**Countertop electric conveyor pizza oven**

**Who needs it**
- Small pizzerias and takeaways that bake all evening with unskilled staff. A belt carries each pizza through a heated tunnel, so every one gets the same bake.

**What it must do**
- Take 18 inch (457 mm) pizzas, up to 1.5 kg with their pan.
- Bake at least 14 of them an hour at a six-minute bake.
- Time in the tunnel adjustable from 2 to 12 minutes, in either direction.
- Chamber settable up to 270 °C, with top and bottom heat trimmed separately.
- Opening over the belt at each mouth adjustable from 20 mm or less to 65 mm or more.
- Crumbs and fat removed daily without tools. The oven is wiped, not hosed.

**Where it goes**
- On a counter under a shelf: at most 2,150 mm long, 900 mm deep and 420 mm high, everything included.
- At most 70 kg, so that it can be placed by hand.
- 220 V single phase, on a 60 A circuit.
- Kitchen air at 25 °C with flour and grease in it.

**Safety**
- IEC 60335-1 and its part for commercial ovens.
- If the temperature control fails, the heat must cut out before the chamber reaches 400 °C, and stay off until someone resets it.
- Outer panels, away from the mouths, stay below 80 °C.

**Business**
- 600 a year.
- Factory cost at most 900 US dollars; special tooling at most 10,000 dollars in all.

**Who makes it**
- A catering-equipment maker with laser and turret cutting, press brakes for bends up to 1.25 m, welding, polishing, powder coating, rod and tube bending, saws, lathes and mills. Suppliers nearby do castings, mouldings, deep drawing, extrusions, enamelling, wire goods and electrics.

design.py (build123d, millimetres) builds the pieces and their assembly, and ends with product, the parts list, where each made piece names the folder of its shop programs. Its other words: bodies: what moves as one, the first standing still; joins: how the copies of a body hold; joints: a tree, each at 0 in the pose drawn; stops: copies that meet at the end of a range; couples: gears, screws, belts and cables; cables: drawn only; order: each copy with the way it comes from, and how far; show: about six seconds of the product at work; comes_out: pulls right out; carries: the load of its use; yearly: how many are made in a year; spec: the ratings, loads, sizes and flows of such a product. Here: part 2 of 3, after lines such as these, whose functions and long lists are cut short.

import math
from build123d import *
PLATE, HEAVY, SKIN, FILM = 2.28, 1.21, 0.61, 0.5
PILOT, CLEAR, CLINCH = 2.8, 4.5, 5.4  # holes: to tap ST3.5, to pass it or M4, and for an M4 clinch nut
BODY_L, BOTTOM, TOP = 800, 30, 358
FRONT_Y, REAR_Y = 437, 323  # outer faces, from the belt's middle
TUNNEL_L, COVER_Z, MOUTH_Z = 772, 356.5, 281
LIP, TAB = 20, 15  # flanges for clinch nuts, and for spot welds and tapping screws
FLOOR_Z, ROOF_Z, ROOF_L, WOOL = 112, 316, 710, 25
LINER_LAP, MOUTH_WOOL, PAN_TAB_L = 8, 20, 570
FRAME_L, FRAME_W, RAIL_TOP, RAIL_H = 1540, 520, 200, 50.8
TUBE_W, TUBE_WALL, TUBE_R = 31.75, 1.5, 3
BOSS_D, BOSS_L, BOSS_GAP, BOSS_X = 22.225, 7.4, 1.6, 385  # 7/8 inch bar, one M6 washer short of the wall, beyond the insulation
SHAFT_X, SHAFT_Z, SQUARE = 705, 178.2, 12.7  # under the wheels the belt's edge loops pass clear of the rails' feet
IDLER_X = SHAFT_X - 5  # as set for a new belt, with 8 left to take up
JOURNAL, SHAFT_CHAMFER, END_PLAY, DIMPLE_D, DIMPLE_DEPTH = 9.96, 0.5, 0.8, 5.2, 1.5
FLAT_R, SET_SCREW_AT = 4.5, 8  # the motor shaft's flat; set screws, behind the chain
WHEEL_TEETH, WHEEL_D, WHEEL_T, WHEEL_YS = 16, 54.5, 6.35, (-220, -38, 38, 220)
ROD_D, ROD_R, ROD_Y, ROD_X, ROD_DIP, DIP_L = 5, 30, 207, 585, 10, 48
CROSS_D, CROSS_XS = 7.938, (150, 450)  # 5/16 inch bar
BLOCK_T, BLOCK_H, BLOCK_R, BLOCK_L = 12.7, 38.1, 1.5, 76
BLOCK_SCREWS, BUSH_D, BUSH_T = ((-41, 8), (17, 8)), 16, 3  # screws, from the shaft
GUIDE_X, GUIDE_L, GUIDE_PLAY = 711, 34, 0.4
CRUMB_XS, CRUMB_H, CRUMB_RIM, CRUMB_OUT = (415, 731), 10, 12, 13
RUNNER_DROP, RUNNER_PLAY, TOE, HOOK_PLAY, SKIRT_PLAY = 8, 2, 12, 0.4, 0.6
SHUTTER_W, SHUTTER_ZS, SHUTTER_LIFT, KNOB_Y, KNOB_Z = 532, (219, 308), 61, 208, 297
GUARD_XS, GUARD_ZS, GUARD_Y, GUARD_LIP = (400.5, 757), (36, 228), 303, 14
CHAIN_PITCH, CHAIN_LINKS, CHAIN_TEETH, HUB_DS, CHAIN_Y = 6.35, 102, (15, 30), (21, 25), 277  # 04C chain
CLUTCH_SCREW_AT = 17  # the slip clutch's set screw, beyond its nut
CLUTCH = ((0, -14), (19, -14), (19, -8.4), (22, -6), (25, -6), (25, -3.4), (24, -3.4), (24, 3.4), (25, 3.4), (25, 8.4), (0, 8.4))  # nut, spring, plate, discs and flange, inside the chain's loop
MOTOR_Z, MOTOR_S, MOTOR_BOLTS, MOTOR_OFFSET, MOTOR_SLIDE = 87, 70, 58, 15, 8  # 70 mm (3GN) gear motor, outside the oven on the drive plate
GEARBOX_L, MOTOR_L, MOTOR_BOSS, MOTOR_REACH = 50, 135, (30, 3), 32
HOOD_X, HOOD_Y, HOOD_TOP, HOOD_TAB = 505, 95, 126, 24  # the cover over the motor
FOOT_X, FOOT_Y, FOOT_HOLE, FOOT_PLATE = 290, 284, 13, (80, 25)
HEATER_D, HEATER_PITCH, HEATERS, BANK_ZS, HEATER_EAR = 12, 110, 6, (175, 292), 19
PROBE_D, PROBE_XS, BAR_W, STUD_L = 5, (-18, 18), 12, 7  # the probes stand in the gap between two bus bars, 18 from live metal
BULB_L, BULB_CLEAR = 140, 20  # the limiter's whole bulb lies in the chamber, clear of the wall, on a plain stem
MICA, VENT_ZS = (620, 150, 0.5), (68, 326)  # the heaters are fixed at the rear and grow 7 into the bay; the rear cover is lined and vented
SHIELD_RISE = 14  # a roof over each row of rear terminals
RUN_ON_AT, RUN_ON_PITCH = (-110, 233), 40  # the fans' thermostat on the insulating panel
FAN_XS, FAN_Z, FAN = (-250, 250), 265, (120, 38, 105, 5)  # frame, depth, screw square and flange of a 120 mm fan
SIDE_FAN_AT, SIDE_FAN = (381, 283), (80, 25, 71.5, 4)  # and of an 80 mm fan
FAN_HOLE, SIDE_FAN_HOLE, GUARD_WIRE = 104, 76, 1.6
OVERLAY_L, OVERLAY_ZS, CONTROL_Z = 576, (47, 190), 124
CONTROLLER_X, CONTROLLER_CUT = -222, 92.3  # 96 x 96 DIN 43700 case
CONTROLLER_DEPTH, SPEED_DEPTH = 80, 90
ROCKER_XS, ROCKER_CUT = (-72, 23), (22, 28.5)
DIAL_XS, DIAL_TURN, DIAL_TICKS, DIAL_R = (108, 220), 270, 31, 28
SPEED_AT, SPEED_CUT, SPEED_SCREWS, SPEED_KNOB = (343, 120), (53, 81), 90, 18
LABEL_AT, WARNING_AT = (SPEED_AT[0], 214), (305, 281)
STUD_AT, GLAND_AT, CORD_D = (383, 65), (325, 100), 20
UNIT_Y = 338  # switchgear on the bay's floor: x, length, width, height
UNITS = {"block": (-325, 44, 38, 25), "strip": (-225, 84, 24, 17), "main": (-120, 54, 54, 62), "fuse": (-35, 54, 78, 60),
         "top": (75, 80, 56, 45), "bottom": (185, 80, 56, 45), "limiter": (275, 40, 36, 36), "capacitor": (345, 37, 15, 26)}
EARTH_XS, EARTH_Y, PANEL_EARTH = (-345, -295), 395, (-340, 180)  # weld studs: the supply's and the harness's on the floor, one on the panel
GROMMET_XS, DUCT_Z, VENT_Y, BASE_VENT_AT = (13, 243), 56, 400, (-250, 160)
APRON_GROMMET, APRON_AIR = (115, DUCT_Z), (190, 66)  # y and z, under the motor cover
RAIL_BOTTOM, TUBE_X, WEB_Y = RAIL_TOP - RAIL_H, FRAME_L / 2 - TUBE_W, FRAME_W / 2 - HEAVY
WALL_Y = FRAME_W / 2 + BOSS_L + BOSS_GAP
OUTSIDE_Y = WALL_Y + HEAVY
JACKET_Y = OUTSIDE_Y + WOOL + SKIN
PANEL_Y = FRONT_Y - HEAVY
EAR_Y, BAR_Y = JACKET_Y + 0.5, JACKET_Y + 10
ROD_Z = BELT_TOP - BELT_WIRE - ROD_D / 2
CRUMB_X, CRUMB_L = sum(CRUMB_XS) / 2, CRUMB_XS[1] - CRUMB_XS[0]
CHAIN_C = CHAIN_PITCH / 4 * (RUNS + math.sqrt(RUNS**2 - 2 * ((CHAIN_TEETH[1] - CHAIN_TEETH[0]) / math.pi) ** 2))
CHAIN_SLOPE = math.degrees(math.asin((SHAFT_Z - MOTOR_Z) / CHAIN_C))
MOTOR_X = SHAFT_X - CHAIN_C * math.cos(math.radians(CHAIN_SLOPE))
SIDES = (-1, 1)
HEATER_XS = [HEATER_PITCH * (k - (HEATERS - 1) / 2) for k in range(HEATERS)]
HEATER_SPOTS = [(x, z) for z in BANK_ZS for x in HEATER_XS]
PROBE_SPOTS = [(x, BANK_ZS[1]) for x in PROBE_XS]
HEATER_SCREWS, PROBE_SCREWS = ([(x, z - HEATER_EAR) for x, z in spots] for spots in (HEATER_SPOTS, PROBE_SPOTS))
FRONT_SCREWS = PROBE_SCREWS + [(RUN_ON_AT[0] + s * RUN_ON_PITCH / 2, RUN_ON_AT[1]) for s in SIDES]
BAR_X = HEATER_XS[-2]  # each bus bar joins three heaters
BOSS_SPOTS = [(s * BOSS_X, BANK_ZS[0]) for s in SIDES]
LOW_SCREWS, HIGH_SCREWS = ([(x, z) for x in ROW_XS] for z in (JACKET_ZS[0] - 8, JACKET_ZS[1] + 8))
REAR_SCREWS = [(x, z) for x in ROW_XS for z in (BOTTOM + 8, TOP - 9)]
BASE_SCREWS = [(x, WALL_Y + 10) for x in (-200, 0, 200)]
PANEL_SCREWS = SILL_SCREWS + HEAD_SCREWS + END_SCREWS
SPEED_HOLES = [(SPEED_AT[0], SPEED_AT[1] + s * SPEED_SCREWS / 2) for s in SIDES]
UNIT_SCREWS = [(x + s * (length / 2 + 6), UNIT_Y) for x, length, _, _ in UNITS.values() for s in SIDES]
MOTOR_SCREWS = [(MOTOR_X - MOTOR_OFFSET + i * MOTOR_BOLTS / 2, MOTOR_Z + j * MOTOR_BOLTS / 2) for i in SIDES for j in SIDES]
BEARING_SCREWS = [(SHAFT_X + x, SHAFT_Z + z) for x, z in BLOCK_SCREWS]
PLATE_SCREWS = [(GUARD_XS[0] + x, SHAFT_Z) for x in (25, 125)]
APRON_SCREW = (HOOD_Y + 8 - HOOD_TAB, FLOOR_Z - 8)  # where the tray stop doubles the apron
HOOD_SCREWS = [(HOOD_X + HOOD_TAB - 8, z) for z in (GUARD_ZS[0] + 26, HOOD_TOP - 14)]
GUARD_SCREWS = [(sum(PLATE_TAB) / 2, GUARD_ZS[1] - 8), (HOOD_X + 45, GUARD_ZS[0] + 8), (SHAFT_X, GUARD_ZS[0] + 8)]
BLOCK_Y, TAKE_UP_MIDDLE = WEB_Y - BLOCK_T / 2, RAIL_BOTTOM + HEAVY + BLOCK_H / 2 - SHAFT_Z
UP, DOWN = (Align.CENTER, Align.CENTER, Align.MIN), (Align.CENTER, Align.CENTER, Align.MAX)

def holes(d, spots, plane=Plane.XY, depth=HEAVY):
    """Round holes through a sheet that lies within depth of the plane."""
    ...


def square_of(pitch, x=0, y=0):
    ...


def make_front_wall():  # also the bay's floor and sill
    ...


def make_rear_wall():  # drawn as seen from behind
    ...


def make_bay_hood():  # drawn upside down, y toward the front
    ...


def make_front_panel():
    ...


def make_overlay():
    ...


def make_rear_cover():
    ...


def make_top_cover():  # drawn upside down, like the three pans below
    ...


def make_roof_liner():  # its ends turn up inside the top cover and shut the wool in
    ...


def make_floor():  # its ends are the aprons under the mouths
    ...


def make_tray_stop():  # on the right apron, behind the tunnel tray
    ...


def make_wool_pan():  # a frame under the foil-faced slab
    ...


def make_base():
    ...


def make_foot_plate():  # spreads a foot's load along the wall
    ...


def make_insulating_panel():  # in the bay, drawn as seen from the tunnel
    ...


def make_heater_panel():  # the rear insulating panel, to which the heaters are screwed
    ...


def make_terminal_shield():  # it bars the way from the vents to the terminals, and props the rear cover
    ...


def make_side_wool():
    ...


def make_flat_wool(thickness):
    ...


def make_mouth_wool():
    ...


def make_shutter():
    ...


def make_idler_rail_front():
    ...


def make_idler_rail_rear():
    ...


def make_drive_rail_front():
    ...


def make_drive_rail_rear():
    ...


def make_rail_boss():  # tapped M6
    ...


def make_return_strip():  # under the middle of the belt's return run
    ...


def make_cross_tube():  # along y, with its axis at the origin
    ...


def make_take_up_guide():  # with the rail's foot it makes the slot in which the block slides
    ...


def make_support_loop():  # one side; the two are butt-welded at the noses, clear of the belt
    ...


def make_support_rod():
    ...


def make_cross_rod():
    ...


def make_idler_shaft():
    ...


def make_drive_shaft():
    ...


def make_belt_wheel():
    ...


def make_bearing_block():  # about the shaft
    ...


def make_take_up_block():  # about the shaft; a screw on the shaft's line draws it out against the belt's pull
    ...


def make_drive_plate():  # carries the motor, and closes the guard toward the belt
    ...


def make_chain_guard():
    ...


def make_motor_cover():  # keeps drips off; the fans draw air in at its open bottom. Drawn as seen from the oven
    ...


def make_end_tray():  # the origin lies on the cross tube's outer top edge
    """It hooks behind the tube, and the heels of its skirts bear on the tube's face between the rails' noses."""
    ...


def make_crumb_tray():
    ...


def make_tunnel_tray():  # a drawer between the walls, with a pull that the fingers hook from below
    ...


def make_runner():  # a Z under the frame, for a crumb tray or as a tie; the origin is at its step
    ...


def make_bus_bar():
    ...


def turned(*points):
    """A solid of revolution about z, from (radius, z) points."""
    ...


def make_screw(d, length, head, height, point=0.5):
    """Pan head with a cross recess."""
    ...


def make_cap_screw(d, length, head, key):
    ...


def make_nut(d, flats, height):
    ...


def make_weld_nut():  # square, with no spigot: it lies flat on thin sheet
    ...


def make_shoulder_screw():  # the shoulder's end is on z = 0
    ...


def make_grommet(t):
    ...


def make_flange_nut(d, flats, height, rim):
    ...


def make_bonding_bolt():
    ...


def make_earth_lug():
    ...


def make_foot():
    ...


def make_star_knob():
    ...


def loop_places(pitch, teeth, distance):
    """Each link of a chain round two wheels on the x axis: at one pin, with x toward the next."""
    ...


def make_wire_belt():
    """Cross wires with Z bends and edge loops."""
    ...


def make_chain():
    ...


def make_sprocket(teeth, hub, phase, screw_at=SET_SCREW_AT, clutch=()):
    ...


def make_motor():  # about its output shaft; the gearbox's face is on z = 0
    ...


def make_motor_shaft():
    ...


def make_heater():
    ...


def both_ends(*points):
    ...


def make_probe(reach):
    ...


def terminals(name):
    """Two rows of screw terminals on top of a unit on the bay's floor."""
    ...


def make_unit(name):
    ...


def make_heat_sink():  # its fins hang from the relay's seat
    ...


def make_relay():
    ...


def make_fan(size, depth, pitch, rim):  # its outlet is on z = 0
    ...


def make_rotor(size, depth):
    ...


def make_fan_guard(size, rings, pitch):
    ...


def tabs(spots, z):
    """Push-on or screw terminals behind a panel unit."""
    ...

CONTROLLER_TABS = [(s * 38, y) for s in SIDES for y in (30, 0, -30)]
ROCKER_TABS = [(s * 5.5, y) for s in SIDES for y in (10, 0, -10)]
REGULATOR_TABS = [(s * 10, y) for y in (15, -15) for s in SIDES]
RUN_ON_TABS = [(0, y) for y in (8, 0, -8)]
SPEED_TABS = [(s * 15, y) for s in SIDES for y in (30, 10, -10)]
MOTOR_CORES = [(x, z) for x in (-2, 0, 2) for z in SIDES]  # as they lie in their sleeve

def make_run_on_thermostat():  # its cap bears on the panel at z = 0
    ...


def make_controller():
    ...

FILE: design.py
def make_controller_face():
    with BuildPart() as face:
        with BuildSketch(Plane.XY.offset(10)):
            Rectangle(90, 90)
            with Locations((0, 32)):
                Rectangle(42, 17, mode=Mode.SUBTRACT)
            with Locations((0, -10)):
                Circle(3.05, mode=Mode.SUBTRACT)
            with Locations((0, 32)):
                with GridLocations(62, 9, 2, 2):
                    Circle(1.5, mode=Mode.SUBTRACT)  # lamps
        extrude(amount=1)
    return face.part


def make_controller_dial():
    with BuildPart() as dial:
        add(turned((0, 2), (3, 2), (3, 11.1), (31, 11.1), (31, 16), (25, 16), (24, 14), (13, 14), (12.5, 24), (0, 24)))
        with Locations((0, 0, 16)):
            with PolarLocations(28, DIAL_TICKS, -45, DIAL_TURN, endpoint=True):
                Box(4, 0.6, 0.6, mode=Mode.SUBTRACT)
    return dial.part


def make_controller_clamp():
    with BuildPart() as clamp:
        with BuildSketch(Plane.XY.offset(-HEAVY - FILM)):
            Rectangle(98, 98)
            Rectangle(91.4, 91.4, mode=Mode.SUBTRACT)
        extrude(amount=-10)
    return clamp.part


def make_switch():
    width, height = ROCKER_CUT
    with BuildPart() as housing:
        Box(25, 31, 2.2, align=UP)
        chamfer(housing.edges().group_by(Axis.Z)[-1], 0.5)
        Box(width - 0.3, height - 0.3, 17, align=DOWN)
        with BuildSketch(Plane.YZ):  # snap wedges
            Polygon((height / 2 - 1, -HEAVY - FILM), (height / 2 + 0.5, -HEAVY - FILM), (height / 2 - 1, -14), align=None)
            mirror(about=Plane.YZ)
        extrude(amount=5, both=True)
        with Locations((0, 0, -6)):
            Box(width - 2.7, height - 3.3, 9, align=UP, mode=Mode.SUBTRACT)
        with Locations((0, 0, 1)):
            Cylinder(0.65, width - 1, rotation=(0, 90, 0), mode=Mode.SUBTRACT)
        add(tabs(ROCKER_TABS, -17))
    return housing.part


def make_rocker():  # about its pivot
    with BuildPart() as rocker:
        with BuildSketch(Plane.YZ):
            Circle(12.4)
            Polygon((-13, 4.5), (-13, -2), (13, -2), (13, 4.5), (0, 2.5), align=None, mode=Mode.INTERSECT)
        extrude(amount=9.5, both=True)
        Cylinder(0.6, ROCKER_CUT[0] - 1.1, rotation=(0, 90, 0))
    return rocker.part


def make_regulator():  # fixed by its M10 bush behind the knob
    with BuildPart() as body:
        Box(40, 46, 32, align=DOWN)
        Cylinder(5, 8, align=UP)
        Cylinder(3.05, 16, mode=Mode.SUBTRACT)
        add(tabs(REGULATOR_TABS, -32))
    return body.part


def make_spindle():  # 6 mm, with a flat
    with BuildPart() as spindle:
        add(turned((0, -8), (3, -8), (3, 21), (0, 21)))
        with Locations((0, 1.6, 9)):
            Box(6, 2, 12, align=(Align.CENTER, Align.MIN, Align.MIN), mode=Mode.SUBTRACT)
    return spindle.part


def make_heat_knob():
    with BuildPart() as knob:
        add(turned((10, 2.7), (17, 2.7), (17, 6), (15, 8), (14, 25), (0, 25), (0, 9), (10, 9)))
        with Locations((0, 0, 9)):
            with PolarLocations(17.5, 10):
                Cylinder(4, 16, align=UP, mode=Mode.SUBTRACT)
        with Locations((0, 15.5, 8)):
            Box(1, 4, 4, mode=Mode.SUBTRACT)  # pointer
        add(make_spindle(), mode=Mode.SUBTRACT)
    return knob.part


def make_speed_controller():
    with BuildPart() as case:
        with BuildSketch():
            RectangleRounded(60, 100, 4)
        extrude(amount=4)
        chamfer(case.edges().group_by(Axis.Z)[-1], 0.8)
        Box(SPEED_CUT[0] - 1, SPEED_CUT[1] - 1, SPEED_DEPTH, align=DOWN)
        add(holes(CLEAR, [(0, s * SPEED_SCREWS / 2) for s in SIDES], depth=4), mode=Mode.SUBTRACT)
        with Locations((0, SPEED_KNOB, 4)):
            Cylinder(3.05, 16, mode=Mode.SUBTRACT)
            with PolarLocations(15, 11, -45, DIAL_TURN, endpoint=True):
                Box(4, 0.8, 0.6, mode=Mode.SUBTRACT)
        with Locations((0, -15, 4)):  # its run switch stands fixed at on
            Box(15, 21, 3)
            Box(11, 17, 5, rotation=(10, 0, 0))
        add(tabs(SPEED_TABS, -SPEED_DEPTH))
    return case.part


def make_gland():
    with BuildPart() as gland:
        add(turned((CORD_D / 2, -9), (16, -9), (16, 20), (17, 20), (17, 24), (13, 27), (CORD_D / 2, 27)))
        add(make_nut(30, 36, 20))
        with BuildSketch(Plane.XY.offset(27)):  # the saddle that clamps the cord
            Circle(13)
            RectangleRounded(12, 42, 2)
            Circle(CORD_D / 2, mode=Mode.SUBTRACT)
        extrude(amount=8)
    return gland.part


def make_label(*corners):
    with BuildPart() as label:
        with BuildSketch():
            Polygon(*corners, align=None)
        extrude(amount=0.2)
    return label.part


# ---- Places ----

def front(depth, x=0, z=0):
    """Upright and facing the viewer, so far in front of the belt's middle."""
    return Location(Plane((x, -depth, z), (1, 0, 0), (0, -1, 0)))


def rear(depth, x=0, z=0):
    return Location(Plane((x, depth, z), (-1, 0, 0), (0, 1, 0)))


def left(x, depth=0, z=0):
    return Location(Plane((-x, -depth, z), (0, -1, 0), (-1, 0, 0)))


def under(z, x=0, y=0):
    return Location((x, y, z), (180, 0, 0))


TURN, FLIP = Rot(0, 0, 180), Rot(0, 180, 0)
HALVES = (Location(), TURN)  # as drawn, and turned about the oven's middle
FACE = FRONT_Y + FILM
CONTROLLER = front(FACE, CONTROLLER_X, CONTROL_Z)
SWITCHES = [front(FACE, x, CONTROL_Z) for x in ROCKER_XS]
REGULATORS = [front(PANEL_Y, x, CONTROL_Z) for x in DIAL_XS]
SPEED = front(FRONT_Y, *SPEED_AT)
FANS = [front(PANEL_Y, x, FAN_Z) for x in FAN_XS]
INLET = left(BODY_L / 2 - HEAVY, *SIDE_FAN_AT)
STUD = left(BODY_L / 2, *STUD_AT)
EARTHS = [Pos(x, -EARTH_Y, BOTTOM + HEAVY) for x in EARTH_XS] + [front(PANEL_Y, *PANEL_EARTH) * FLIP]
GLAND = left(BODY_L / 2, *GLAND_AT)
MOTOR = front(-FRAME_W / 2, MOTOR_X, MOTOR_Z)
RUN_ON = front(JACKET_Y, *RUN_ON_AT)
DRIVE, IDLER = front(0, SHAFT_X, SHAFT_Z), front(0, -IDLER_X, SHAFT_Z)
IDLER_PHASE = Rot(0, 0, 180 / WHEEL_TEETH)  # the belt has an odd number of pitches
TAKE_UPS = [left(TUBE_X + TUBE_WALL, -s * BLOCK_Y, SHAFT_Z) for s in SIDES]
BOSS_PLACES = [half * front(FRAME_W / 2, *p) for half in HALVES for p in BOSS_SPOTS]
CLAMPED = BOSS_PLACES[2]  # the rear boss at the drive end; the other three float on shoulder screws
SPROCKETS = [front(-CHAIN_Y, MOTOR_X, MOTOR_Z), front(-CHAIN_Y, SHAFT_X, SHAFT_Z)]
UNIT = {name: Pos(size[0], -UNIT_Y, BOTTOM + HEAVY) for name, size in UNITS.items()}
RUNNER_Z = RAIL_BOTTOM - RUNNER_DROP - SKIN
RUNNERS = [half * Pos(CRUMB_X, 0) * side * Pos(CRUMB_L / 2 + CRUMB_RIM + RUNNER_PLAY, 0) for half in HALVES for side in HALVES] + [Pos(-TAB / 2, 0)]
CRUMB_Z = RUNNER_Z + SKIN - CRUMB_H
SEAT_R = JOURNAL / 2 - DIMPLE_DEPTH - 0.06  # where the set screw meets the dimple's cone
COIL_TOP, COIL_BOTTOM = Vector(-438, -335, 257), Vector(-466, -375, 14)

if __name__ == "__main__":
    tapping, m5x10, m6x12 = make_screw(3.5, 9.5, 6.6, 2.9, 2.8), make_screw(5, 10, 9.5, 3.7), make_screw(6, 12, 12, 4.6)
    m4x6, m4x12, m4x16 = (make_screw(4, length, 8, 3.1) for length in (6, 12, 16))
    motor_screw, washer = make_cap_screw(5, 60, 8.5, 4), turned((2.65, 0), (5.5, 0), (5.5, 1.2), (2.65, 1.2))
    take_up_screw, take_up_nut = make_cap_screw(5, 20, 8.5, 4), make_nut(5, 8, 2.7)
    pin, m4_lock, m5_nut = make_shoulder_screw(), make_nut(4, 7, 5), make_nut(5, 8, 4.7)
    m6_nut, weld_nut, thin_nut = make_nut(6, 10, 5.2), make_weld_nut(), make_nut(10, 16, 5)
    terminal_nut, earth_nut, lug = make_flange_nut(4, 7, 4.6, 10), make_flange_nut(6, 10, 6, 14.2), make_earth_lug()
    earth_stud = turned((0, 0), (3.75, 0), (3.75, 1), (3, 1), (3, 16), (0, 16))
    clinch = turned((2, -0.9), (2.7, -0.9), (2.7, 0), (3.95, 0), (3.95, 2), (2, 2))
    rivet_nut = turned((5.5, 2), (5.5, -10), (5, -10), (5, -20), (6.5, -20), (6.5, 0), (9.5, 0), (9.5, 2))
    ear_nut = turned((2.35, 0.5), (2.35, -5.5), (2, -5.5), (2, -10), (3, -10), (3, 0), (3.45, 0), (3.45, 0.5))
    bush = turned((5, -7), (BUSH_D / 2, -7), (BUSH_D / 2, 0), (11, 0), (11, BUSH_T), (5, BUSH_T))
    grommet, mouth_wool, shield = make_grommet(HEAVY), make_mouth_wool(), make_terminal_shield()
    beads, studs = both_ends((0, -7), (5, -7), (5, -3), (0, -3)), both_ends((0, -3), (4, -3), (4, 0), (2, 0), (2, STUD_L), (0, STUD_L))
    boss, guide, foot_plate = make_rail_boss(), make_take_up_guide(), make_foot_plate()
    heater, bus_bar, side_wool = make_heater(), make_bus_bar(), make_side_wool()
    tube, loop, cross_rod, runner = make_cross_tube(), make_support_loop(), make_cross_rod(), make_runner()
    wheel, block, take_up, foot = make_belt_wheel(), make_bearing_block(), make_take_up_block(), make_foot()

    shutter, star_knob, end_tray, crumb_tray = make_shutter(), make_star_knob(), make_end_tray(), make_crumb_tray()
    fan, rotor, guard = make_fan(*FAN), make_rotor(*FAN[:2]), make_fan_guard(FAN[0], 8, FAN[2])
    switch, rocker, regulator, spindle, knob = make_switch(), make_rocker(), make_regulator(), make_spindle(), make_heat_knob()
    cap, sink, relay = turned((0, 25), (12, 25), (11.5, 25.6), (0, 25.6)), make_heat_sink(), make_relay()
    links = loop_places(CHAIN_PITCH, CHAIN_TEETH, CHAIN_C)

    seats = [links[0].position, max((p.position for p in links), key=lambda p: p.X) - Vector(CHAIN_C, 0)]
    phases = [CHAIN_SLOPE + math.degrees(math.atan2(p.Y, p.X)) for p in seats]
    ear_screws = [front(JACKET_Y, *p) for p in FRONT_SCREWS] + [rear(JACKET_Y, *p) for p in HEATER_SCREWS]
    cover_screws = [front(SKIN - FRAME_W / 2, *p) for p in HOOD_SCREWS] + [TURN * left(TUNNEL_L / 2 + 2 * SKIN, *APRON_SCREW)]
    inlet_screws = [INLET * Pos(*p) for p in square_of(SIDE_FAN[2])]
    fan_screws = [place * Pos(*p) for place in FANS for p in square_of(FAN[2])]

    assembly = Compound(children=[
        front(WALL_Y) * make_front_wall(),  # Front wall-1
        rear(WALL_Y) * make_rear_wall(),  # Rear wall-1
        under(ROOF_Z) * make_roof_liner(),  # Roof liner-1
        under(FLOOR_Z) * make_floor(),  # Floor-1
        TURN * left(TUNNEL_L / 2) * make_tray_stop(),  # Tray stop-1
        under(FLOOR_Z - SKIN - WOOL) * make_wool_pan(),  # Wool pan-1
        under(TOP) * make_bay_hood(),  # Bay hood-1
        under(COVER_Z) * make_top_cover(),  # Top cover-1
        front(-REAR_Y) * make_rear_cover(),  # Rear cover-1
        rear(REAR_Y - SKIN, 0, sum(BANK_ZS) / 2) * Box(*MICA, align=DOWN),  # Mica sheet-1
        Pos(0, 0, BOTTOM - SKIN) * make_base(),  # Base-1
        front(PANEL_Y) * make_front_panel(),  # Front panel-1
        front(FRONT_Y) * make_overlay(),  # Overlay-1
        Pos(0, 0, FLOOR_Z - SKIN - WOOL) * make_flat_wool(WOOL),  # Floor wool-1
        Pos(0, 0, ROOF_Z) * make_flat_wool(COVER_Z - SKIN - ROOF_Z),  # Roof wool-1
        *[Pos(s * (ROOF_L + MOUTH_WOOL) / 2, 0, ROOF_Z) * mouth_wool for s in SIDES],  # Mouth wool
        *[front(y) * side_wool for y in (OUTSIDE_Y, -OUTSIDE_Y - WOOL)],  # Side wool
        front(JACKET_Y) * FLIP * make_insulating_panel(),  # Insulating panel-1
        rear(JACKET_Y) * FLIP * make_heater_panel(),  # Heater panel-1
        *[rear(JACKET_Y, 0, z + SHIELD_RISE) * shield for z in BANK_ZS],  # Terminal shield
        *[half * front(OUTSIDE_Y + SKIN, *p) * tapping for half in HALVES for p in LOW_SCREWS + HIGH_SCREWS],  # Insulation screw
        *[half * under(BOTTOM - SKIN, x, -y) * tapping for half in HALVES for x, y in BASE_SCREWS],  # Base screw
        *[rear(REAR_Y, *p) * tapping for p in REAR_SCREWS],  # Cover screw
        *[half * Pos(s * FOOT_X, -FOOT_Y, BOTTOM + HEAVY) * foot_plate for half in HALVES for s in SIDES],  # Foot plate
        *[half * under(BOTTOM, s * FOOT_X, -FOOT_Y) * rivet_nut for half in HALVES for s in SIDES],  # Rivet nut
        *[half * Pos(s * FOOT_X, -FOOT_Y) * foot for half in HALVES for s in SIDES],  # Foot
        *[half * under(BOTTOM - 2, s * FOOT_X, -FOOT_Y) * thin_nut for half in HALVES for s in SIDES],  # Foot nut
        *[front(PANEL_Y - HEAVY, *p) * FLIP * clinch for p in PANEL_SCREWS],  # Clinch nut
        *[front(FRONT_Y, *p) * m4x6 for p in PANEL_SCREWS],  # Panel screw
        *[half * left(TUNNEL_L / 2 - SKIN, s * KNOB_Y, KNOB_Z) * FLIP * weld_nut for half in HALVES for s in SIDES],  # Weld nut
        *[half * left(TUNNEL_L / 2) * shutter for half in HALVES],  # Shutter
        *[half * left(TUNNEL_L / 2 + HEAVY, s * KNOB_Y, KNOB_Z) * star_knob for half in HALVES for s in SIDES],  # Star knob

        front(FRAME_W / 2) * make_drive_rail_front(),  # Drive rail front-1
        front(-FRAME_W / 2) * make_drive_rail_rear(),  # Drive rail rear-1
        rear(-FRAME_W / 2) * make_idler_rail_front(),  # Idler rail front-1
        rear(FRAME_W / 2) * make_idler_rail_rear(),  # Idler rail rear-1
        *[half * Pos(TUBE_X + TUBE_W / 2, 0, RAIL_TOP - RAIL_H / 2) * tube for half in HALVES],  # Cross tube
        *[half * front(0, x, ROD_Z - (ROD_D + CROSS_D) / 2) * cross_rod for half in HALVES for x in CROSS_XS],  # Cross rod
        *[half * Pos(0, 0, ROD_Z) * loop for half in HALVES],  # Support loop
        Pos(0, 0, ROD_Z) * make_support_rod(),  # Support rod-1
        *[Pos(0, 0, RUNNER_Z) * place * runner for place in RUNNERS],  # Runner
        Pos(0, 0, RAIL_BOTTOM) * make_return_strip(),  # Return strip-1
        *[side(-WEB_Y, -GUIDE_X) * guide for side in (rear, front)],  # Take-up guide
        *[place * boss for place in BOSS_PLACES],  # Rail boss
        *[place * Pos(0, 0, BOSS_L) * pin for place in BOSS_PLACES if place is not CLAMPED],  # Shoulder screw
        CLAMPED * Pos(0, 0, BOSS_L) * turned((3.2, 0), (6, 0), (6, BOSS_GAP), (3.2, BOSS_GAP)),  # Rail washer-1
        CLAMPED * Pos(0, 0, BOSS_L + BOSS_GAP + HEAVY) * m6x12,  # Rail screw-1
        DRIVE * make_drive_shaft(),  # Drive shaft-1
        IDLER * IDLER_PHASE * make_idler_shaft(),  # Idler shaft-1
        *[axle * Pos(0, 0, y) * wheel for axle in (DRIVE, IDLER * IDLER_PHASE) for y in WHEEL_YS],  # Belt wheel
        *[DRIVE * Pos(0, 0, -s * BLOCK_Y) * block for s in SIDES],  # Bearing block
        *[IDLER * Pos(0, 0, -s * BLOCK_Y) * take_up for s in SIDES],  # Take-up block
        *[axle * side * Pos(0, 0, BLOCK_T - WEB_Y) * bush for axle in (DRIVE, IDLER) for side in (FLIP, Location())],  # Bush
        *[place * m5x10 for p in BEARING_SCREWS for place in (front(FRAME_W / 2, *p), rear(FRAME_W / 2 + HEAVY, *p))],  # Bearing screw
        *[place * take_up_screw for place in TAKE_UPS],  # Take-up screw
        *[place * Pos(0, 0, -TUBE_WALL) * FLIP * take_up_nut for place in TAKE_UPS],  # Take-up nut
        DRIVE * TURN * make_wire_belt(),  # Wire belt-1
        *[half * Pos(FRAME_L / 2, 0, RAIL_TOP) * end_tray for half in HALVES],  # End tray
        *[Pos(x, y, CRUMB_Z) * crumb_tray for x, y in ((CRUMB_X, -CRUMB_OUT), (-CRUMB_X, 0))],  # Crumb tray
        Pos(0, 0, FLOOR_Z) * make_tunnel_tray(),  # Tunnel tray-1

        MOTOR * make_motor(),  # Gear motor-1
        MOTOR * make_motor_shaft(),  # Motor shaft-1
        *[rear(FRAME_W / 2 + HEAVY, *p) * washer for p in MOTOR_SCREWS],  # Motor washer
        *[rear(FRAME_W / 2 + HEAVY + 1.2, *p) * m5_nut for p in MOTOR_SCREWS],  # Motor nut
        *[front(GEARBOX_L - FRAME_W / 2, *p) * motor_screw for p in MOTOR_SCREWS],  # Motor screw
        left(-HOOD_X) * make_motor_cover(),  # Motor cover-1
        *[place * tapping for place in cover_screws],  # Motor cover screw
        SPROCKETS[0] * make_sprocket(CHAIN_TEETH[0], HUB_DS[0], phases[0]),  # Motor sprocket-1
        SPROCKETS[1] * make_sprocket(CHAIN_TEETH[1], HUB_DS[1], phases[1], CLUTCH_SCREW_AT, CLUTCH),  # Shaft sprocket-1
        SPROCKETS[0] * Location((0, FLAT_R + 6, -SET_SCREW_AT), (-90, 0, 0)) * Cylinder(2.5, 6, align=DOWN),  # Motor set screw-1
        SPROCKETS[1] * Location((0, SEAT_R + 8, -CLUTCH_SCREW_AT), (-90, 0, 0)) * Cylinder(2.5, 8, align=DOWN),  # Shaft set screw-1
        SPROCKETS[0] * Rot(0, 0, CHAIN_SLOPE) * make_chain(),  # Chain-1
        front(-FRAME_W / 2 - HEAVY) * make_drive_plate(),  # Drive plate-1
        front(-GUARD_Y) * make_chain_guard(),  # Chain guard-1
        *[rear(FRAME_W / 2 + HEAVY, *p) * tapping for p in PLATE_SCREWS],  # Plate screw
        *[front(-FRAME_W / 2, *p) * tapping for p in GUARD_SCREWS],  # Guard screw

        *[rear(0, *p) * heater for p in HEATER_SPOTS],  # Heater
        *[rear(0, *p) * beads for p in HEATER_SPOTS],  # Heater insulator
        *[rear(0, *p) * studs for p in HEATER_SPOTS],  # Heater terminal
        *[place * ear_nut for place in ear_screws],  # Heater nut
        *[place * Pos(0, 0, EAR_Y - JACKET_Y + HEAVY) * m4x12 for place in ear_screws],  # Heater screw
        *[half * front(BAR_Y, s * BAR_X, z) * bus_bar for half in HALVES for z in BANK_ZS for s in SIDES],  # Bus bar
        *[half * front(BAR_Y + HEAVY, *p) * terminal_nut for half in HALVES for p in HEATER_SPOTS],  # Terminal nut
        front(0, *PROBE_SPOTS[0]) * make_probe(150),  # Thermocouple-1
        front(0, *PROBE_SPOTS[1]) * make_probe(BULB_CLEAR + BULB_L),  # Limiter bulb-1
        UNIT["block"] * make_unit("block"),  # Terminal block-1
        UNIT["fuse"] * make_unit("fuse"),  # Fuse block-1
        UNIT["main"] * make_unit("main"),  # Main contactor-1
        *[UNIT[bank] * sink for bank in ("top", "bottom")],  # Heat sink
        *[UNIT[bank] * relay for bank in ("top", "bottom")],  # Solid state relay
        UNIT["strip"] * make_unit("strip"),  # Terminal strip-1
        RUN_ON * make_run_on_thermostat(),  # Fan thermostat-1
        UNIT["limiter"] * make_unit("limiter"),  # Limiter-1
        UNIT["capacitor"] * make_unit("capacitor"),  # Capacitor-1
        *[under(BOTTOM, x, -y) * clinch for x, y in UNIT_SCREWS],  # Unit nut
        *[Pos(x, -y, BOTTOM + HEAVY + 2) * m4x6 for x, y in UNIT_SCREWS],  # Unit screw
        *[place * grommet for place in [front(WALL_Y, x, DUCT_Z) for x in GROMMET_XS] + [rear(WALL_Y, GROMMET_XS[0], DUCT_Z)]],  # Grommet
        TURN * left(TUNNEL_L / 2 - SKIN, *APRON_GROMMET) * make_grommet(SKIN),  # Apron grommet-1
        GLAND * make_gland(),  # Cable gland-1
        GLAND * Pos(0, 0, -HEAVY - 7) * make_nut(32, 41, 7),  # Gland nut-1
        *[place * earth_stud for place in EARTHS],  # Earth stud
        EARTHS[0] * Pos(0, 0, 1) * lug,  # Earth lug-1
        *[place * Pos(0, 0, 1) * lug for place in EARTHS[1:]],  # Harness lug
        *[place * Pos(0, 0, 2) * earth_nut for place in EARTHS],  # Earth nut
        STUD * Pos(0, 0, -HEAVY) * FLIP * make_bonding_bolt(),  # Bonding stud-1
        *[STUD * Location((0, 0, 5.2 * k), (0, 0, 30 * k)) * m6_nut for k in range(3)],  # Bonding nut

        *[place * fan for place in FANS],  # Fan
        *[place * rotor for place in FANS],  # Fan rotor
        *[place * Pos(0, 0, HEAVY) * guard for place in FANS],  # Fan guard
        *[place * Pos(0, 0, HEAVY + GUARD_WIRE) * m4x16 for place in fan_screws + inlet_screws],  # Fan screw
        INLET * Pos(0, 0, -SIDE_FAN[1]) * FLIP * make_fan(*SIDE_FAN),  # Inlet fan-1
        INLET * Pos(0, 0, -SIDE_FAN[1]) * FLIP * make_rotor(*SIDE_FAN[:2]),  # Inlet rotor-1
        INLET * Pos(0, 0, HEAVY) * make_fan_guard(SIDE_FAN[0], 6, SIDE_FAN[2]),  # Inlet guard-1
        *[place * Pos(0, 0, -rim) * FLIP * m4_lock for places, rim in ((fan_screws, FAN[3]), (inlet_screws, SIDE_FAN[3])) for place in places],  # Fan nut
        CONTROLLER * make_controller(),  # Controller-1
        CONTROLLER * make_controller_face(),  # Controller face-1
        CONTROLLER * Pos(0, 32, 10) * Box(42, 17, 0.8, align=UP),  # Controller display-1
        CONTROLLER * Pos(0, -10) * make_controller_dial(),  # Controller dial-1
        CONTROLLER * make_controller_clamp(),  # Controller clamp-1
        SWITCHES[0] * switch,  # Power switch-1
        SWITCHES[0] * Location((0, 0, 1), (8, 0, 0)) * rocker,  # Power rocker-1
        SWITCHES[1] * switch,  # Direction switch-1
        SWITCHES[1] * Pos(0, 0, 1) * rocker,  # Direction rocker-1
        *[place * regulator for place in REGULATORS],  # Heat regulator
        *[place * spindle for place in REGULATORS],  # Regulator spindle
        *[place * Pos(0, 0, HEAVY) * thin_nut for place in REGULATORS],  # Regulator nut
        *[place * knob for place in REGULATORS],  # Heat knob
        *[place * cap for place in REGULATORS],  # Knob cap
        SPEED * make_speed_controller(),  # Speed controller-1
        SPEED * Pos(0, SPEED_KNOB) * turned((0, -4), (3, -4), (3, 4.5), (11, 4.5), (11, 7), (9.5, 8), (8.5, 20), (0, 20)),  # Speed knob-1

        *[front(FRONT_Y + 4, *p) * m4x12 for p in SPEED_HOLES],  # Speed screw
        *[front(PANEL_Y, *p) * FLIP * m4_lock for p in SPEED_HOLES],  # Speed nut
        front(FRONT_Y, *LABEL_AT) * make_label((-35, -40), (35, -40), (35, 40), (-35, 40)),  # Rating label-1
        left(BODY_L / 2, *WARNING_AT) * make_label((-28, 0), (28, 0), (0, 48)),  # Warning label-1
    ])


# ---- Wiring ----

HARNESS_Y, HARNESS_Z = -332, 135  # the free room behind the controls and over the switchgear


def point(place, x, y, z):
    return tuple((place * Pos(x, y, z)).position)


def behind(place, spots, z):
    """For each terminal of a panel unit: its tip, and the way back to the harness."""
    return [[p, (p[0], HARNESS_Y, p[2])] for p in (point(place, x, y, z) for x, y in spots)]

def above(name):
    return [[p, (p[0], p[1], HARNESS_Z - 15)] for p in (point(UNIT[name], x, y, z + 3) for x, y, z in terminals(name))]


def fan_leads(place, size, depth):
    """Live, neutral and the frame's earth."""
    return [[p, (p[0], p[1], p[2] - 12), (p[0], HARNESS_Y, p[2] - 25)] for p in (point(place, x, 0.2 - size / 2, -depth / 2) for x in (-3, 0, 3))]


def lug_lead(place):
    """Out of a ring terminal's barrel, and away from its stud."""
    return [point(place, 0, y, z) for y, z in ((23, 4.5), (29, 14), (58, 85))]


def duct(x, z):
    """From under the floor through a grommet in the front wall to the harness."""
    return [(x, -WALL_Y + 20, z), (x, -WALL_Y - 20, z), (x, HARNESS_Y + 12, z + 15), (x, HARNESS_Y, HARNESS_Z - 15)]


def motor_lead(aside=0, up=0):
    """From the motor's end through the apron, so far off the middle of the sleeve."""
    y, z, tip = APRON_GROMMET[0] + aside, APRON_GROMMET[1] + up, point(MOTOR, aside - MOTOR_OFFSET, up, MOTOR_L)
    return [tip, (tip[0], y - 6, tip[2] - 8), *[(TUNNEL_L / 2 + x, y, z) for x in (20, -20)], *duct(GROMMET_XS[1] + aside, DUCT_Z + up)]


def cable(d, finish, points):
    return {"d": d, "finish": finish, "through": [["frame", tuple(p)] for p in points]}


def wire(colour, d, start, end):
    return cable(d, colour + " silicone rubber", start + end[::-1])


def heater_wire(colour, d, start, end):  # nickel-plated copper in mica and glass braid, for 450 C
    return cable(d, colour + " glass braid", start + end[::-1])


def wiring():
    live, neutral = above("block")[2:]
    fuse, limiter, capacitor, strip = above("fuse"), above("limiter"), above("capacitor"), above("strip")
    main_l, main_n, main_coil_l, safe_l, safe_n, main_coil_n = above("main")
    power_l, on_l, _, power_n, on_n, _ = behind(SWITCHES[0], ROCKER_TABS, -25)
    forward, selector, reverse = behind(SWITCHES[1], ROCKER_TABS, -25)[:3]
    control_l, control_n, contact_in, sense_a, sense_b, contact_out = behind(CONTROLLER, CONTROLLER_TABS, -CONTROLLER_DEPTH - 8)
    speed_l, speed_n, speed_out, common, tacho_a, tacho_b = behind(SPEED, SPEED_TABS, -SPEED_DEPTH - 8)
    when_hot, to_fans, when_cold = behind(RUN_ON, RUN_ON_TABS, 22)  # while the oven is hot, the fans are fed past the power switch
    motor = [motor_lead(*core) for core in MOTOR_CORES]
    probe, bulb = ([[(x + s, -JACKET_Y - 10, z), (x + s, HARNESS_Y, z - 15), (x + s, HARNESS_Y, HARNESS_Z)] for s in SIDES] for x, z in PROBE_SPOTS)
    floor_earth, panel_earth = map(lug_lead, EARTHS[1:])
    wires = [cable(2.5, "white glass braid", bulb[0] + [(UNITS["limiter"][0], HARNESS_Y + 6, HARNESS_Z), point(UNIT["limiter"], 0, 12, UNITS["limiter"][3])]),  # sleeved capillary
             wire("red", 1.5, probe[0], sense_a), wire("yellow", 1.5, probe[1], sense_b), wire("brown", 6, live, main_l), wire("blue", 6, neutral, main_n)]
    lives = [(live, fuse[2]), (fuse[5], power_l), (fuse[5], when_hot), (limiter[1], main_coil_l), (control_l, contact_in),
             (speed_out, selector), (forward, capacitor[0]), (reverse, capacitor[1]), (capacitor[0], motor[0]), (capacitor[1], motor[1])]
    neutrals, earths = [(common, motor[2])], [(floor_earth, panel_earth), (floor_earth, motor[5])]
    switched_l, switched_n = [on_l, limiter[0], control_l, speed_l, when_cold], [on_n, main_coil_n, control_n, speed_n]
    fan_l, fan_n = [to_fans], [neutral, power_n]
    for place, size, earth in ((FANS[0], FAN, panel_earth), (FANS[1], FAN, panel_earth), (INLET, SIDE_FAN, floor_earth)):
        lead_l, lead_n, frame = fan_leads(place, *size[:2])
        fan_l, fan_n, earths = fan_l + [lead_l], fan_n + [lead_n], earths + [(earth, frame)]
    for k, (place, bank, z) in enumerate(zip(REGULATORS, ("top", "bottom"), BANK_ZS[::-1])):  # each regulator times the thermostat's call to the relay of one bank
        load_in, load_out, gate_l, gate_n = above(bank)
        timer_l, timer_n, feed, output = behind(place, REGULATOR_TABS, -40)
        inner, outer, nut, duct_x = HEATER_XS[3], HEATER_XS[0], BAR_Y + HEAVY + 2.5, GROMMET_XS[0] + 5 * k - 2.5
        rear_end = [(outer - 3.5, nut, z), *[(outer - 55 + 8 * k, nut, h) for h in (z - 10, FLOOR_Z - 15)], (duct_x, nut, FLOOR_Z - 25 + 6 * k), (duct_x, WALL_Y + 20, DUCT_Z)]
        wires += [wire("brown", 4.5, safe_l, fuse[k]), wire("brown", 4.5, fuse[3 + k], load_in), heater_wire("blue", 4.5, safe_n, rear_end + duct(duct_x, DUCT_Z)),
                  *[heater_wire("brown", 4, load_out, [(s * inner, -nut, z - 3.5), (s * inner, HARNESS_Y, z - 25), (s * (inner + 25), HARNESS_Y, HARNESS_Z)]) for s in SIDES],
                  heater_wire("blue", 4, *[[(s * (inner - 3.5), nut, z), (s * inner / 2, nut, z - 8)] for s in SIDES])]
        lives += [(contact_out, feed), (output, gate_l)]
        switched_l, switched_n = switched_l + [timer_l], switched_n + [timer_n, gate_n]
    for k, (cores, ends) in enumerate(((lives, switched_l), (neutrals, switched_n), (lives, fan_l), (neutrals, fan_n))):  # four screws each on the strip, two wires a screw at most
        cores += [(strip[4 * k + n % 4], end) for n, end in enumerate(ends)]
    wires += [wire("white", 2, tacho_a, motor[3]), wire("white", 2, tacho_b, motor[4]),
              cable(9, "black silicone rubber", motor_lead()[:-2])]  # a sleeve from the motor to the bay, as a finger reaches under the motor's cover
    return wires + [wire(colour, 2, *ends) for colour, cores in (("brown", lives), ("blue", neutrals), ("green-yellow", earths)) for ends in cores]


def supply_cord():
    """3 x 10 mm2, tied in three turns beside the bay, with its cores stripped for the installer."""
    middle, rise, across = (COIL_TOP + COIL_BOTTOM) / 2, (COIL_TOP - COIL_BOTTOM) / 2, Vector(0, 46, 0)
    path = [Vector(point(GLAND, 0, 0, z)) for z in (-11, 10, 40)]
    path += [middle + rise * math.sin(k * math.pi / 4) + across * math.cos(k * math.pi / 4) + Vector(CORD_D * (1 - (k + 1) // 8), 0, 0) for k in range(23)]
    path += [middle + rise * k + Vector(-CORD_D, y, 0) for k, y in ((-0.6, 16), (0, 24), (0.5, 18))]
    cables = [cable(CORD_D, "black rubber", path)]
    for colour, k, terminal in zip(("brown", "blue", "green-yellow"), (-1, 0, 1), above("block")[:2] + [lug_lead(EARTHS[0])]):
        stripped = [path[-1] + Vector(4 * k, -4, 18), path[-1] + Vector(8 * k - 14, -22, 30)]
        cables.append(cable(6, colour + " rubber", terminal + [point(GLAND, 0, 2 * k, -20)] + [p + Vector(k, k, k) for p in path] + stripped))
    loop = [(-1.1, 0.6), (1.1, 0.6), (1.6, 0), (1.1, -0.6), (-1.1, -0.6), (-1.6, 0), (-1.1, 0.6)]
    return cables + [cable(3, "white nylon", [p + Vector(x, 0, z) * CORD_D for x, z in loop]) for p in (COIL_TOP, COIL_BOTTOM)]


# ---- The product ----

def copies(name, *numbers):
    """Name-1 to Name-n for one number; from the first to the second for two."""
    first, last = numbers if len(numbers) == 2 else (1, numbers[0])
    return [f"{name}-{n}" for n in range(first, last + 1)]


def made(name, material="stainless steel 430", finish="stainless steel"):
    return {name: {"folder": name.lower().replace(" ", "_").replace("-", "_"), "material": material, "finish": finish}}


def bought(what, material, finish, grams, *threads):
    entry = {"bought": what, "material": material, "finish": finish, "grams": grams}
    return entry | ({"threads": [dict(zip(("male", "d", "pitch", "from", "to"), t)) for t in threads]} if threads else {})


def standard(size, *names, finish="stainless steel"):
    return {name: {"bought": size, "finish": finish, "material": finish} for name in names}


def put(names, way=None, travel=40, **more):
    return {"put": [names] if isinstance(names, str) else names} | ({"from": way, "travel": travel} if way else {}) | more


def group(name, way, travel, *steps, **more):
    return [{"group": name, "steps": list(steps)}, put("@" + name, way, travel, **more)]


def hinge(name, place, span=None, axis=(0, -1, 0), **more):
    return {"name": name, "type": "hinge", "on": "frame", "moves": name, "at": point(place, 0, 0, 0), "axis": axis} | ({"range": span} if span else {}) | more


def slide(name, at, axis, span, **more):
    return {"name": name, "type": "slide", "on": "frame", "moves": name, "at": at, "axis": axis, "range": span} | more


FORE, AFT, LEFT, RIGHT, ABOVE, BELOW = (0, -1, 0), (0, 1, 0), (-1, 0, 0), (1, 0, 0), (0, 0, 1), (0, 0, -1)
FOOD, STEEL, BLACK = "stainless steel 304", "stainless steel", "black plastic"
GEAR_MOTOR = "reversible AC gear motor 220 V 15 W with tachometer and thermal protector, 1:150, 5 N m"
HEATER = "straight tubular heating element 220 V 850 W, 12 x 600, unheated ends 65, M4 studs"
BIG_FAN, SMALL_FAN = "mains axial fan 120 x 120 x 38, 230 V 20 W", "mains axial fan 80 x 80 x 25, 230 V 14 W"
THERMOSTAT = "dial temperature controller (thermostat) 96 x 96, 0 to 300 C, type K, 220 V, relay output 3 A"
POWER, DIRECTION = "lit rocker switch 31 x 25, 2-pole, 16 A, 230 V", "rocker switch 31 x 25, on-off-on, 16 A, 230 V"
REGULATOR, KNOB = "electronic energy regulator (percentage timer) 230 V, triac output 1 A, centre bush M10", "fluted control knob 34 with cap, for shaft 6 mm D"
SPEED_UNIT = "panel speed controller for AC gear motor 15 W, 230 V"
RELAY_UNIT = "solid state relay 40 A, 24 to 380 V AC, control 90 to 250 V AC, with heat sink 80 x 56 x 45"
HUB_THREADS = [(False, 5, 0.8, (0, 5, -at), (0, d / 2, -at)) for d, at in zip(HUB_DS, (SET_SCREW_AT, CLUTCH_SCREW_AT))]
RAILS = [("Drive rail front-1", "Drive rail rear-1"), ("Idler rail front-1", "Idler rail rear-1")]
BOSSES = [("Rail boss-2", "Rail boss-3"), ("Rail boss-1", "Rail boss-4")]
WALLS, ENDS = ("Front wall-1", "Rear wall-1"), ("left", "right")


def whole_rail(side, out):
    """Steps that weld up the front (0) or rear (1) rail."""
    return [put(RAILS[0][side]), put(RAILS[1][side], LEFT), put([pair[side] for pair in BOSSES], out, 15), put(f"Take-up guide-{side + 1}", ABOVE)]


def conveyor_frame():
    return [*group("front rail", None, 0, *whole_rail(0, FORE)), put(copies("Cross tube", 2) + copies("Cross rod", 4), AFT), *group("rear rail", AFT, 40, *whole_rail(1, AFT)),
            *[put(rod, ABOVE) for rod in ("Support loop-1", "Support loop-2", "Support rod-1")], put("Return strip-1", BELOW), put(copies("Runner", 5), BELOW)]


def axle(k, bar, block):
    """Steps that weld the wheels on a shaft and slip its bearings on."""
    wheels = copies("Belt wheel", 4 * k + 1, 4 * k + 4)
    return [put(bar), put(wheels[1], AFT, 280), put(wheels[0], AFT, 100), put(wheels[2], FORE, 280), put(wheels[3], FORE, 100),
            *group(f"{block} 1", FORE, 60, put(f"{block}-1"), put(f"Bush-{2 * k + 1}", AFT)), *group(f"{block} 2", AFT, 60, put(f"{block}-2"), put(f"Bush-{2 * k + 2}", FORE))]


def both_sides(name, count, travel=30):
    return [put(copies(name, count), FORE, travel), put(copies(name, count + 1, 2 * count), AFT, travel)]


def fan_nuts(first, last, way):
    """Steps that bring the lock nuts in between a fan's flanges, from below and from above."""
    return [put(copies("Fan nut", first, last)[k::2], path=[tuple(Vector(way) * 10), (0, 0, 12 * s), tuple(Vector(way) * 40)]) for k, s in enumerate(SIDES)]


product = {
    "name": "Conveyor pizza oven, 18 inch",
    "yearly": 600,
    "pieces": {
        **{k: v for name in ("Front wall", "Rear wall", "Roof liner", "Floor", "Wool pan", "Bay hood", "Top cover", "Rear cover", "Base", "Front panel",
                             "Insulating panel", "Heater panel", "Terminal shield", "Shutter", "Drive plate", "Chain guard", "Motor cover",
                             "Crumb tray", "Tunnel tray", "Tray stop", "Foot plate") for k, v in made(name).items()},
        **{k: v for name in ("Drive rail front", "Drive rail rear", "Idler rail front", "Idler rail rear", "Cross tube", "Cross rod", "Support loop",
                             "Support rod", "Runner", "Return strip", "Rail boss", "Drive shaft", "Idler shaft", "Belt wheel", "End tray", "Take-up guide") for k, v in made(name, FOOD).items()},
        **made("Bearing block", "aluminium 6061-T6", "aluminium"), **made("Take-up block", "aluminium 6061-T6", "aluminium"),
        **made("Bus bar", "brass C260", "brass"), **made("Overlay", "PC", "#a3122c plastic"),
        **standard("TAPPING 3.5x9.5", "Insulation screw", "Base screw", "Cover screw", "Plate screw", "Guard screw", "Motor cover screw"),
        **standard("ISO7045 M4x6", "Panel screw", "Unit screw"), **standard("ISO7045 M4x12", "Heater screw", "Speed screw"), **standard("ISO7045 M4x16", "Fan screw"),
        **standard("ISO7045 M6x12", "Rail screw"), **standard("ISO7089 M6", "Rail washer"), **standard("ISO7045 M5x10", "Bearing screw"), **standard("ISO4762 M5x60", "Motor screw"),
        **standard("ISO4032 M5", "Motor nut"), **standard("ISO4762 M5x20", "Take-up screw"), **standard("ISO4035 M5", "Take-up nut"),
        **standard("ISO4026 M5x6", "Motor set screw"), **standard("ISO4026 M5x8", "Shaft set screw"),
        **standard("ISO10511 M4", "Fan nut", "Speed nut"), **standard("ISO4035 M10", "Foot nut"), **standard("ISO4035 M10x0.75", "Regulator nut"),
        **standard("CLINCH M4", "Clinch nut", "Unit nut"), **standard("ISO4017 M6x25", "Bonding stud", finish="brass"), **standard("ISO4032 M6", "Bonding nut", finish="brass"),
        "Motor washer": bought("conical spring washer M5, DIN 6796, 5.3 x 11 x 1.2", "spring steel", "zinc steel", 0.7),
        "Terminal nut": bought("serrated flange nut M4, stainless", FOOD, STEEL, 1.5, (False, 4, 0.7, (0, 0, 0), (0, 0, 4.6))),
        "Earth nut": bought("serrated flange nut M6, DIN 6923, stainless", FOOD, STEEL, 3.8, (False, 6, 1, (0, 0, 0), (0, 0, 6))),
        "Earth stud": bought("weld stud M6 x 16, ISO 13918 PT, stainless", FOOD, STEEL, 3, (True, 6, 1, (0, 0, 2), (0, 0, 16))),
        "Shoulder screw": bought("shoulder screw 8 x 10, M6, ISO 7379, stainless", FOOD, STEEL, 11, (True, 6, 1, (0, 0, -2.6), (0, 0, -11))),
        "Weld nut": bought("square weld nut M6, DIN 928", FOOD, STEEL, 3, (False, 6, 1, (0, 0, 0), (0, 0, 5))),
        "Rivet nut": bought("blind rivet nut M10, flat head, sheet 1-3.5, steel", "zinc steel", "zinc steel", 11, (False, 10, 1.5, (0, 0, -10), (0, 0, -20))),
        "Heater nut": bought("blind rivet nut M4, reduced head, sheet 0.5-3, stainless", FOOD, STEEL, 1.1, (False, 4, 0.7, (0, 0, -5.5), (0, 0, -10))),
        "Foot": bought("screw foot M10 x 40 on a black pad of 40", "zinc steel", BLACK, 34, (True, 10, 1.5, (0, 0, 14), (0, 0, 54))),
        "Star knob": bought("five-lobe phenolic star knob 32 with steel hub, M6x12 stud", "bakelite", BLACK, 15, (True, 6, 1, (0, 0, 0), (0, 0, -12))),
        "Floor wool": bought("mineral wool slab 25 mm, 60 kg/m3, foil-faced", "mineral wool", "#c9b98a", 620),
        "Roof wool": bought("mineral wool slab 40 mm, 60 kg/m3, foil-wrapped", "mineral wool", "#c9b98a", 960),
        "Mouth wool": bought("mineral wool strip 20 mm, 60 kg/m3, foil-wrapped", "mineral wool", "#c9b98a", 22),
        "Side wool": bought("mineral wool slab 25 mm, 60 kg/m3, pierced", "mineral wool", "#c9b98a", 243),
        "Mica sheet": bought("mica insulating board 620 x 150 x 0.5", "mica", "#b9b4a6", 100),
        "Bush": bought("flanged sintered bush 10 x 16 x 10, flange 22 x 3", "sintered bronze", "bronze", 12),
        "Wire belt": bought("stainless wire conveyor belt 480 wide, pitch 9.525, wire 1.6, 311 pitches", FOOD, STEEL, 2620),
        "Gear motor": bought(GEAR_MOTOR, "die-cast aluminium", "grey paint", 1600),
        "Motor shaft": bought(GEAR_MOTOR, "steel", "steel", 30),
        "Motor sprocket": bought("sprocket 04C-1, 15 teeth, bore 10", "steel C45", "blackened steel", 35, HUB_THREADS[0]),
        "Shaft sprocket": bought("friction slip clutch 50 mm, bore 10, 1 to 2 N m, set at 1.5 N m, with sprocket 04C-1, 30 teeth", "steel C45", "blackened steel", 280, HUB_THREADS[1]),
        "Chain": bought("roller chain 04C-1, simplex, 102 pitches", "steel", "blackened steel", 92),
        "Heater": bought(HEATER, "stainless steel 321", STEEL, 270),
        "Heater insulator": bought(HEATER, "ceramic", "white", 2),
        "Heater terminal": bought(HEATER, "steel, nickel-plated", "steel", 4, *[(True, 4, 0.7, (0, 0, s * BAR_Y), (0, 0, s * (BAR_Y + STUD_L))) for s in SIDES]),
        "Thermocouple": bought("type K thermocouple probe 5 x 190", FOOD, STEEL, 25),
        "Limiter bulb": bought("sensing bulb 5 x 140 of the capillary limiter, on a plain stem of 57", FOOD, STEEL, 27),
        "Limiter": bought("over-temperature cut-out 350 C, capillary, manual reset, 16 A", "phenolic", "white plastic", 70),
        "Terminal block": bought("barrier terminal block, 2 poles, 60 A, 600 V", "phenolic", BLACK, 70),
        "Fuse block": bought("fuse block, 3 poles, with 10 x 38 fuses of 32 A, 32 A and 2 A, 500 V", "phenolic", BLACK, 130),
        "Main contactor": bought("contactor, 2 poles, 63 A, coil 220 V", "phenolic", "grey plastic", 300),
        "Solid state relay": bought(RELAY_UNIT, "pbt", "white plastic", 100), "Heat sink": bought(RELAY_UNIT, "aluminium", "aluminium", 205),
        "Terminal strip": bought("barrier terminal strip, 8 poles linked in pairs, 15 A, 600 V", "phenolic", BLACK, 45),
        "Fan thermostat": bought("bimetal disc thermostat 3/4 inch, changeover at 60 C, 10 A, 250 V", "phenolic", BLACK, 15),
        "Capacitor": bought("motor run capacitor 1.2 uF 450 V", "pbt", BLACK, 20),
        "Grommet": bought("push-in silicone grommet 20 x 15 for a panel of 1.2", "silicone", "black rubber", 2),
        "Apron grommet": bought("push-in silicone grommet 20 x 15 for a panel of 0.6", "silicone", "black rubber", 2),
        "Cable gland": bought("nylon cord gland M32 x 1.5 with saddle clamp, for a cord of 13 to 21", "pa6", BLACK, 45, (True, 32, 1.5, (0, 0, 0), (0, 0, -9))),
        "Gland nut": bought("gland locknut M32 x 1.5", "pa6", BLACK, 6, (False, 32, 1.5, (0, 0, 0), (0, 0, 7))),
        "Earth lug": bought("crimp ring terminal M6, 10 mm2", "tinned copper", "tinned", 4),
        "Harness lug": bought("crimp ring terminal M6 for three cores of 1.5 mm2", "tinned copper", "tinned", 3),
        "Fan": bought(BIG_FAN, "die-cast aluminium", "black paint", 340), "Fan rotor": bought(BIG_FAN, "pbt", BLACK, 200),
        "Inlet fan": bought(SMALL_FAN, "die-cast aluminium", "black paint", 160), "Inlet rotor": bought(SMALL_FAN, "pbt", BLACK, 90),
        "Fan guard": bought("wire finger guard for a 120 mm fan", "steel", "chrome", 35),
        "Inlet guard": bought("wire finger guard for an 80 mm fan", "steel", "chrome", 18),
        "Controller": bought(THERMOSTAT, "abs", "#8d887c plastic", 270), "Controller face": bought(THERMOSTAT, "pc", "#25282c plastic", 8),
        "Controller display": bought(THERMOSTAT, "acrylic", "#3a1512 plastic, lit", 1), "Controller dial": bought(THERMOSTAT, "aluminium", "aluminium", 20),
        "Controller clamp": bought(THERMOSTAT, "abs", "grey plastic", 12),
        "Power switch": bought(POWER, "pa66", BLACK, 11), "Power rocker": bought(POWER, "pc", "red plastic", 4),
        "Direction switch": bought(DIRECTION, "pa66", BLACK, 11), "Direction rocker": bought(DIRECTION, "pa66", BLACK, 4),
        "Heat regulator": bought(REGULATOR, "phenolic", "white plastic", 70, (True, 10, 0.75, (0, 0, 0), (0, 0, 8))),
        "Regulator spindle": bought(REGULATOR, "zinc steel", "zinc steel", 6),
        "Heat knob": bought(KNOB, "abs", BLACK, 14), "Knob cap": bought(KNOB, "aluminium", "aluminium", 1),
        "Speed controller": bought(SPEED_UNIT, "abs", BLACK, 190), "Speed knob": bought(SPEED_UNIT, "abs", BLACK, 5),
        "Rating label": bought("self-adhesive rating label 70 x 80", "pet", "white plastic", 1),
        "Warning label": bought("self-adhesive shock warning triangle 56", "pet", "yellow plastic", 0.3),
    },
    "bodies": {
        "frame": ["Front wall-1"],
        "motor": ["Motor shaft-1", "Motor sprocket-1", "Motor set screw-1"],
        "drive": ["Drive shaft-1", "Shaft sprocket-1", "Shaft set screw-1", *copies("Belt wheel", 4)],
        "idler": ["Idler shaft-1", *copies("Belt wheel", 5, 8)],
        "left fan": ["Fan rotor-1"], "right fan": ["Fan rotor-2"], "inlet fan": ["Inlet rotor-1"],
        "temperature": ["Controller dial-1"], "speed": ["Speed knob-1"], "power": ["Power rocker-1"], "direction": ["Direction rocker-1"],
        **{name: [f"Regulator spindle-{n}", f"Heat knob-{n}", f"Knob cap-{n}"] for n, name in ((1, "top heat"), (2, "bottom heat"))},
        **{f"{end} shutter": [f"Shutter-{n + 1}"] for n, end in enumerate(ENDS)},
        **{f"{end} {part}": [f"{part.capitalize()}-{2 - n}"] for n, end in enumerate(ENDS) for part in ("end tray", "crumb tray")},
        "tunnel tray": ["Tunnel tray-1"],
        **{f"clamp {n}": [f"Star knob-{n}"] for n in range(1, 5)},
    },
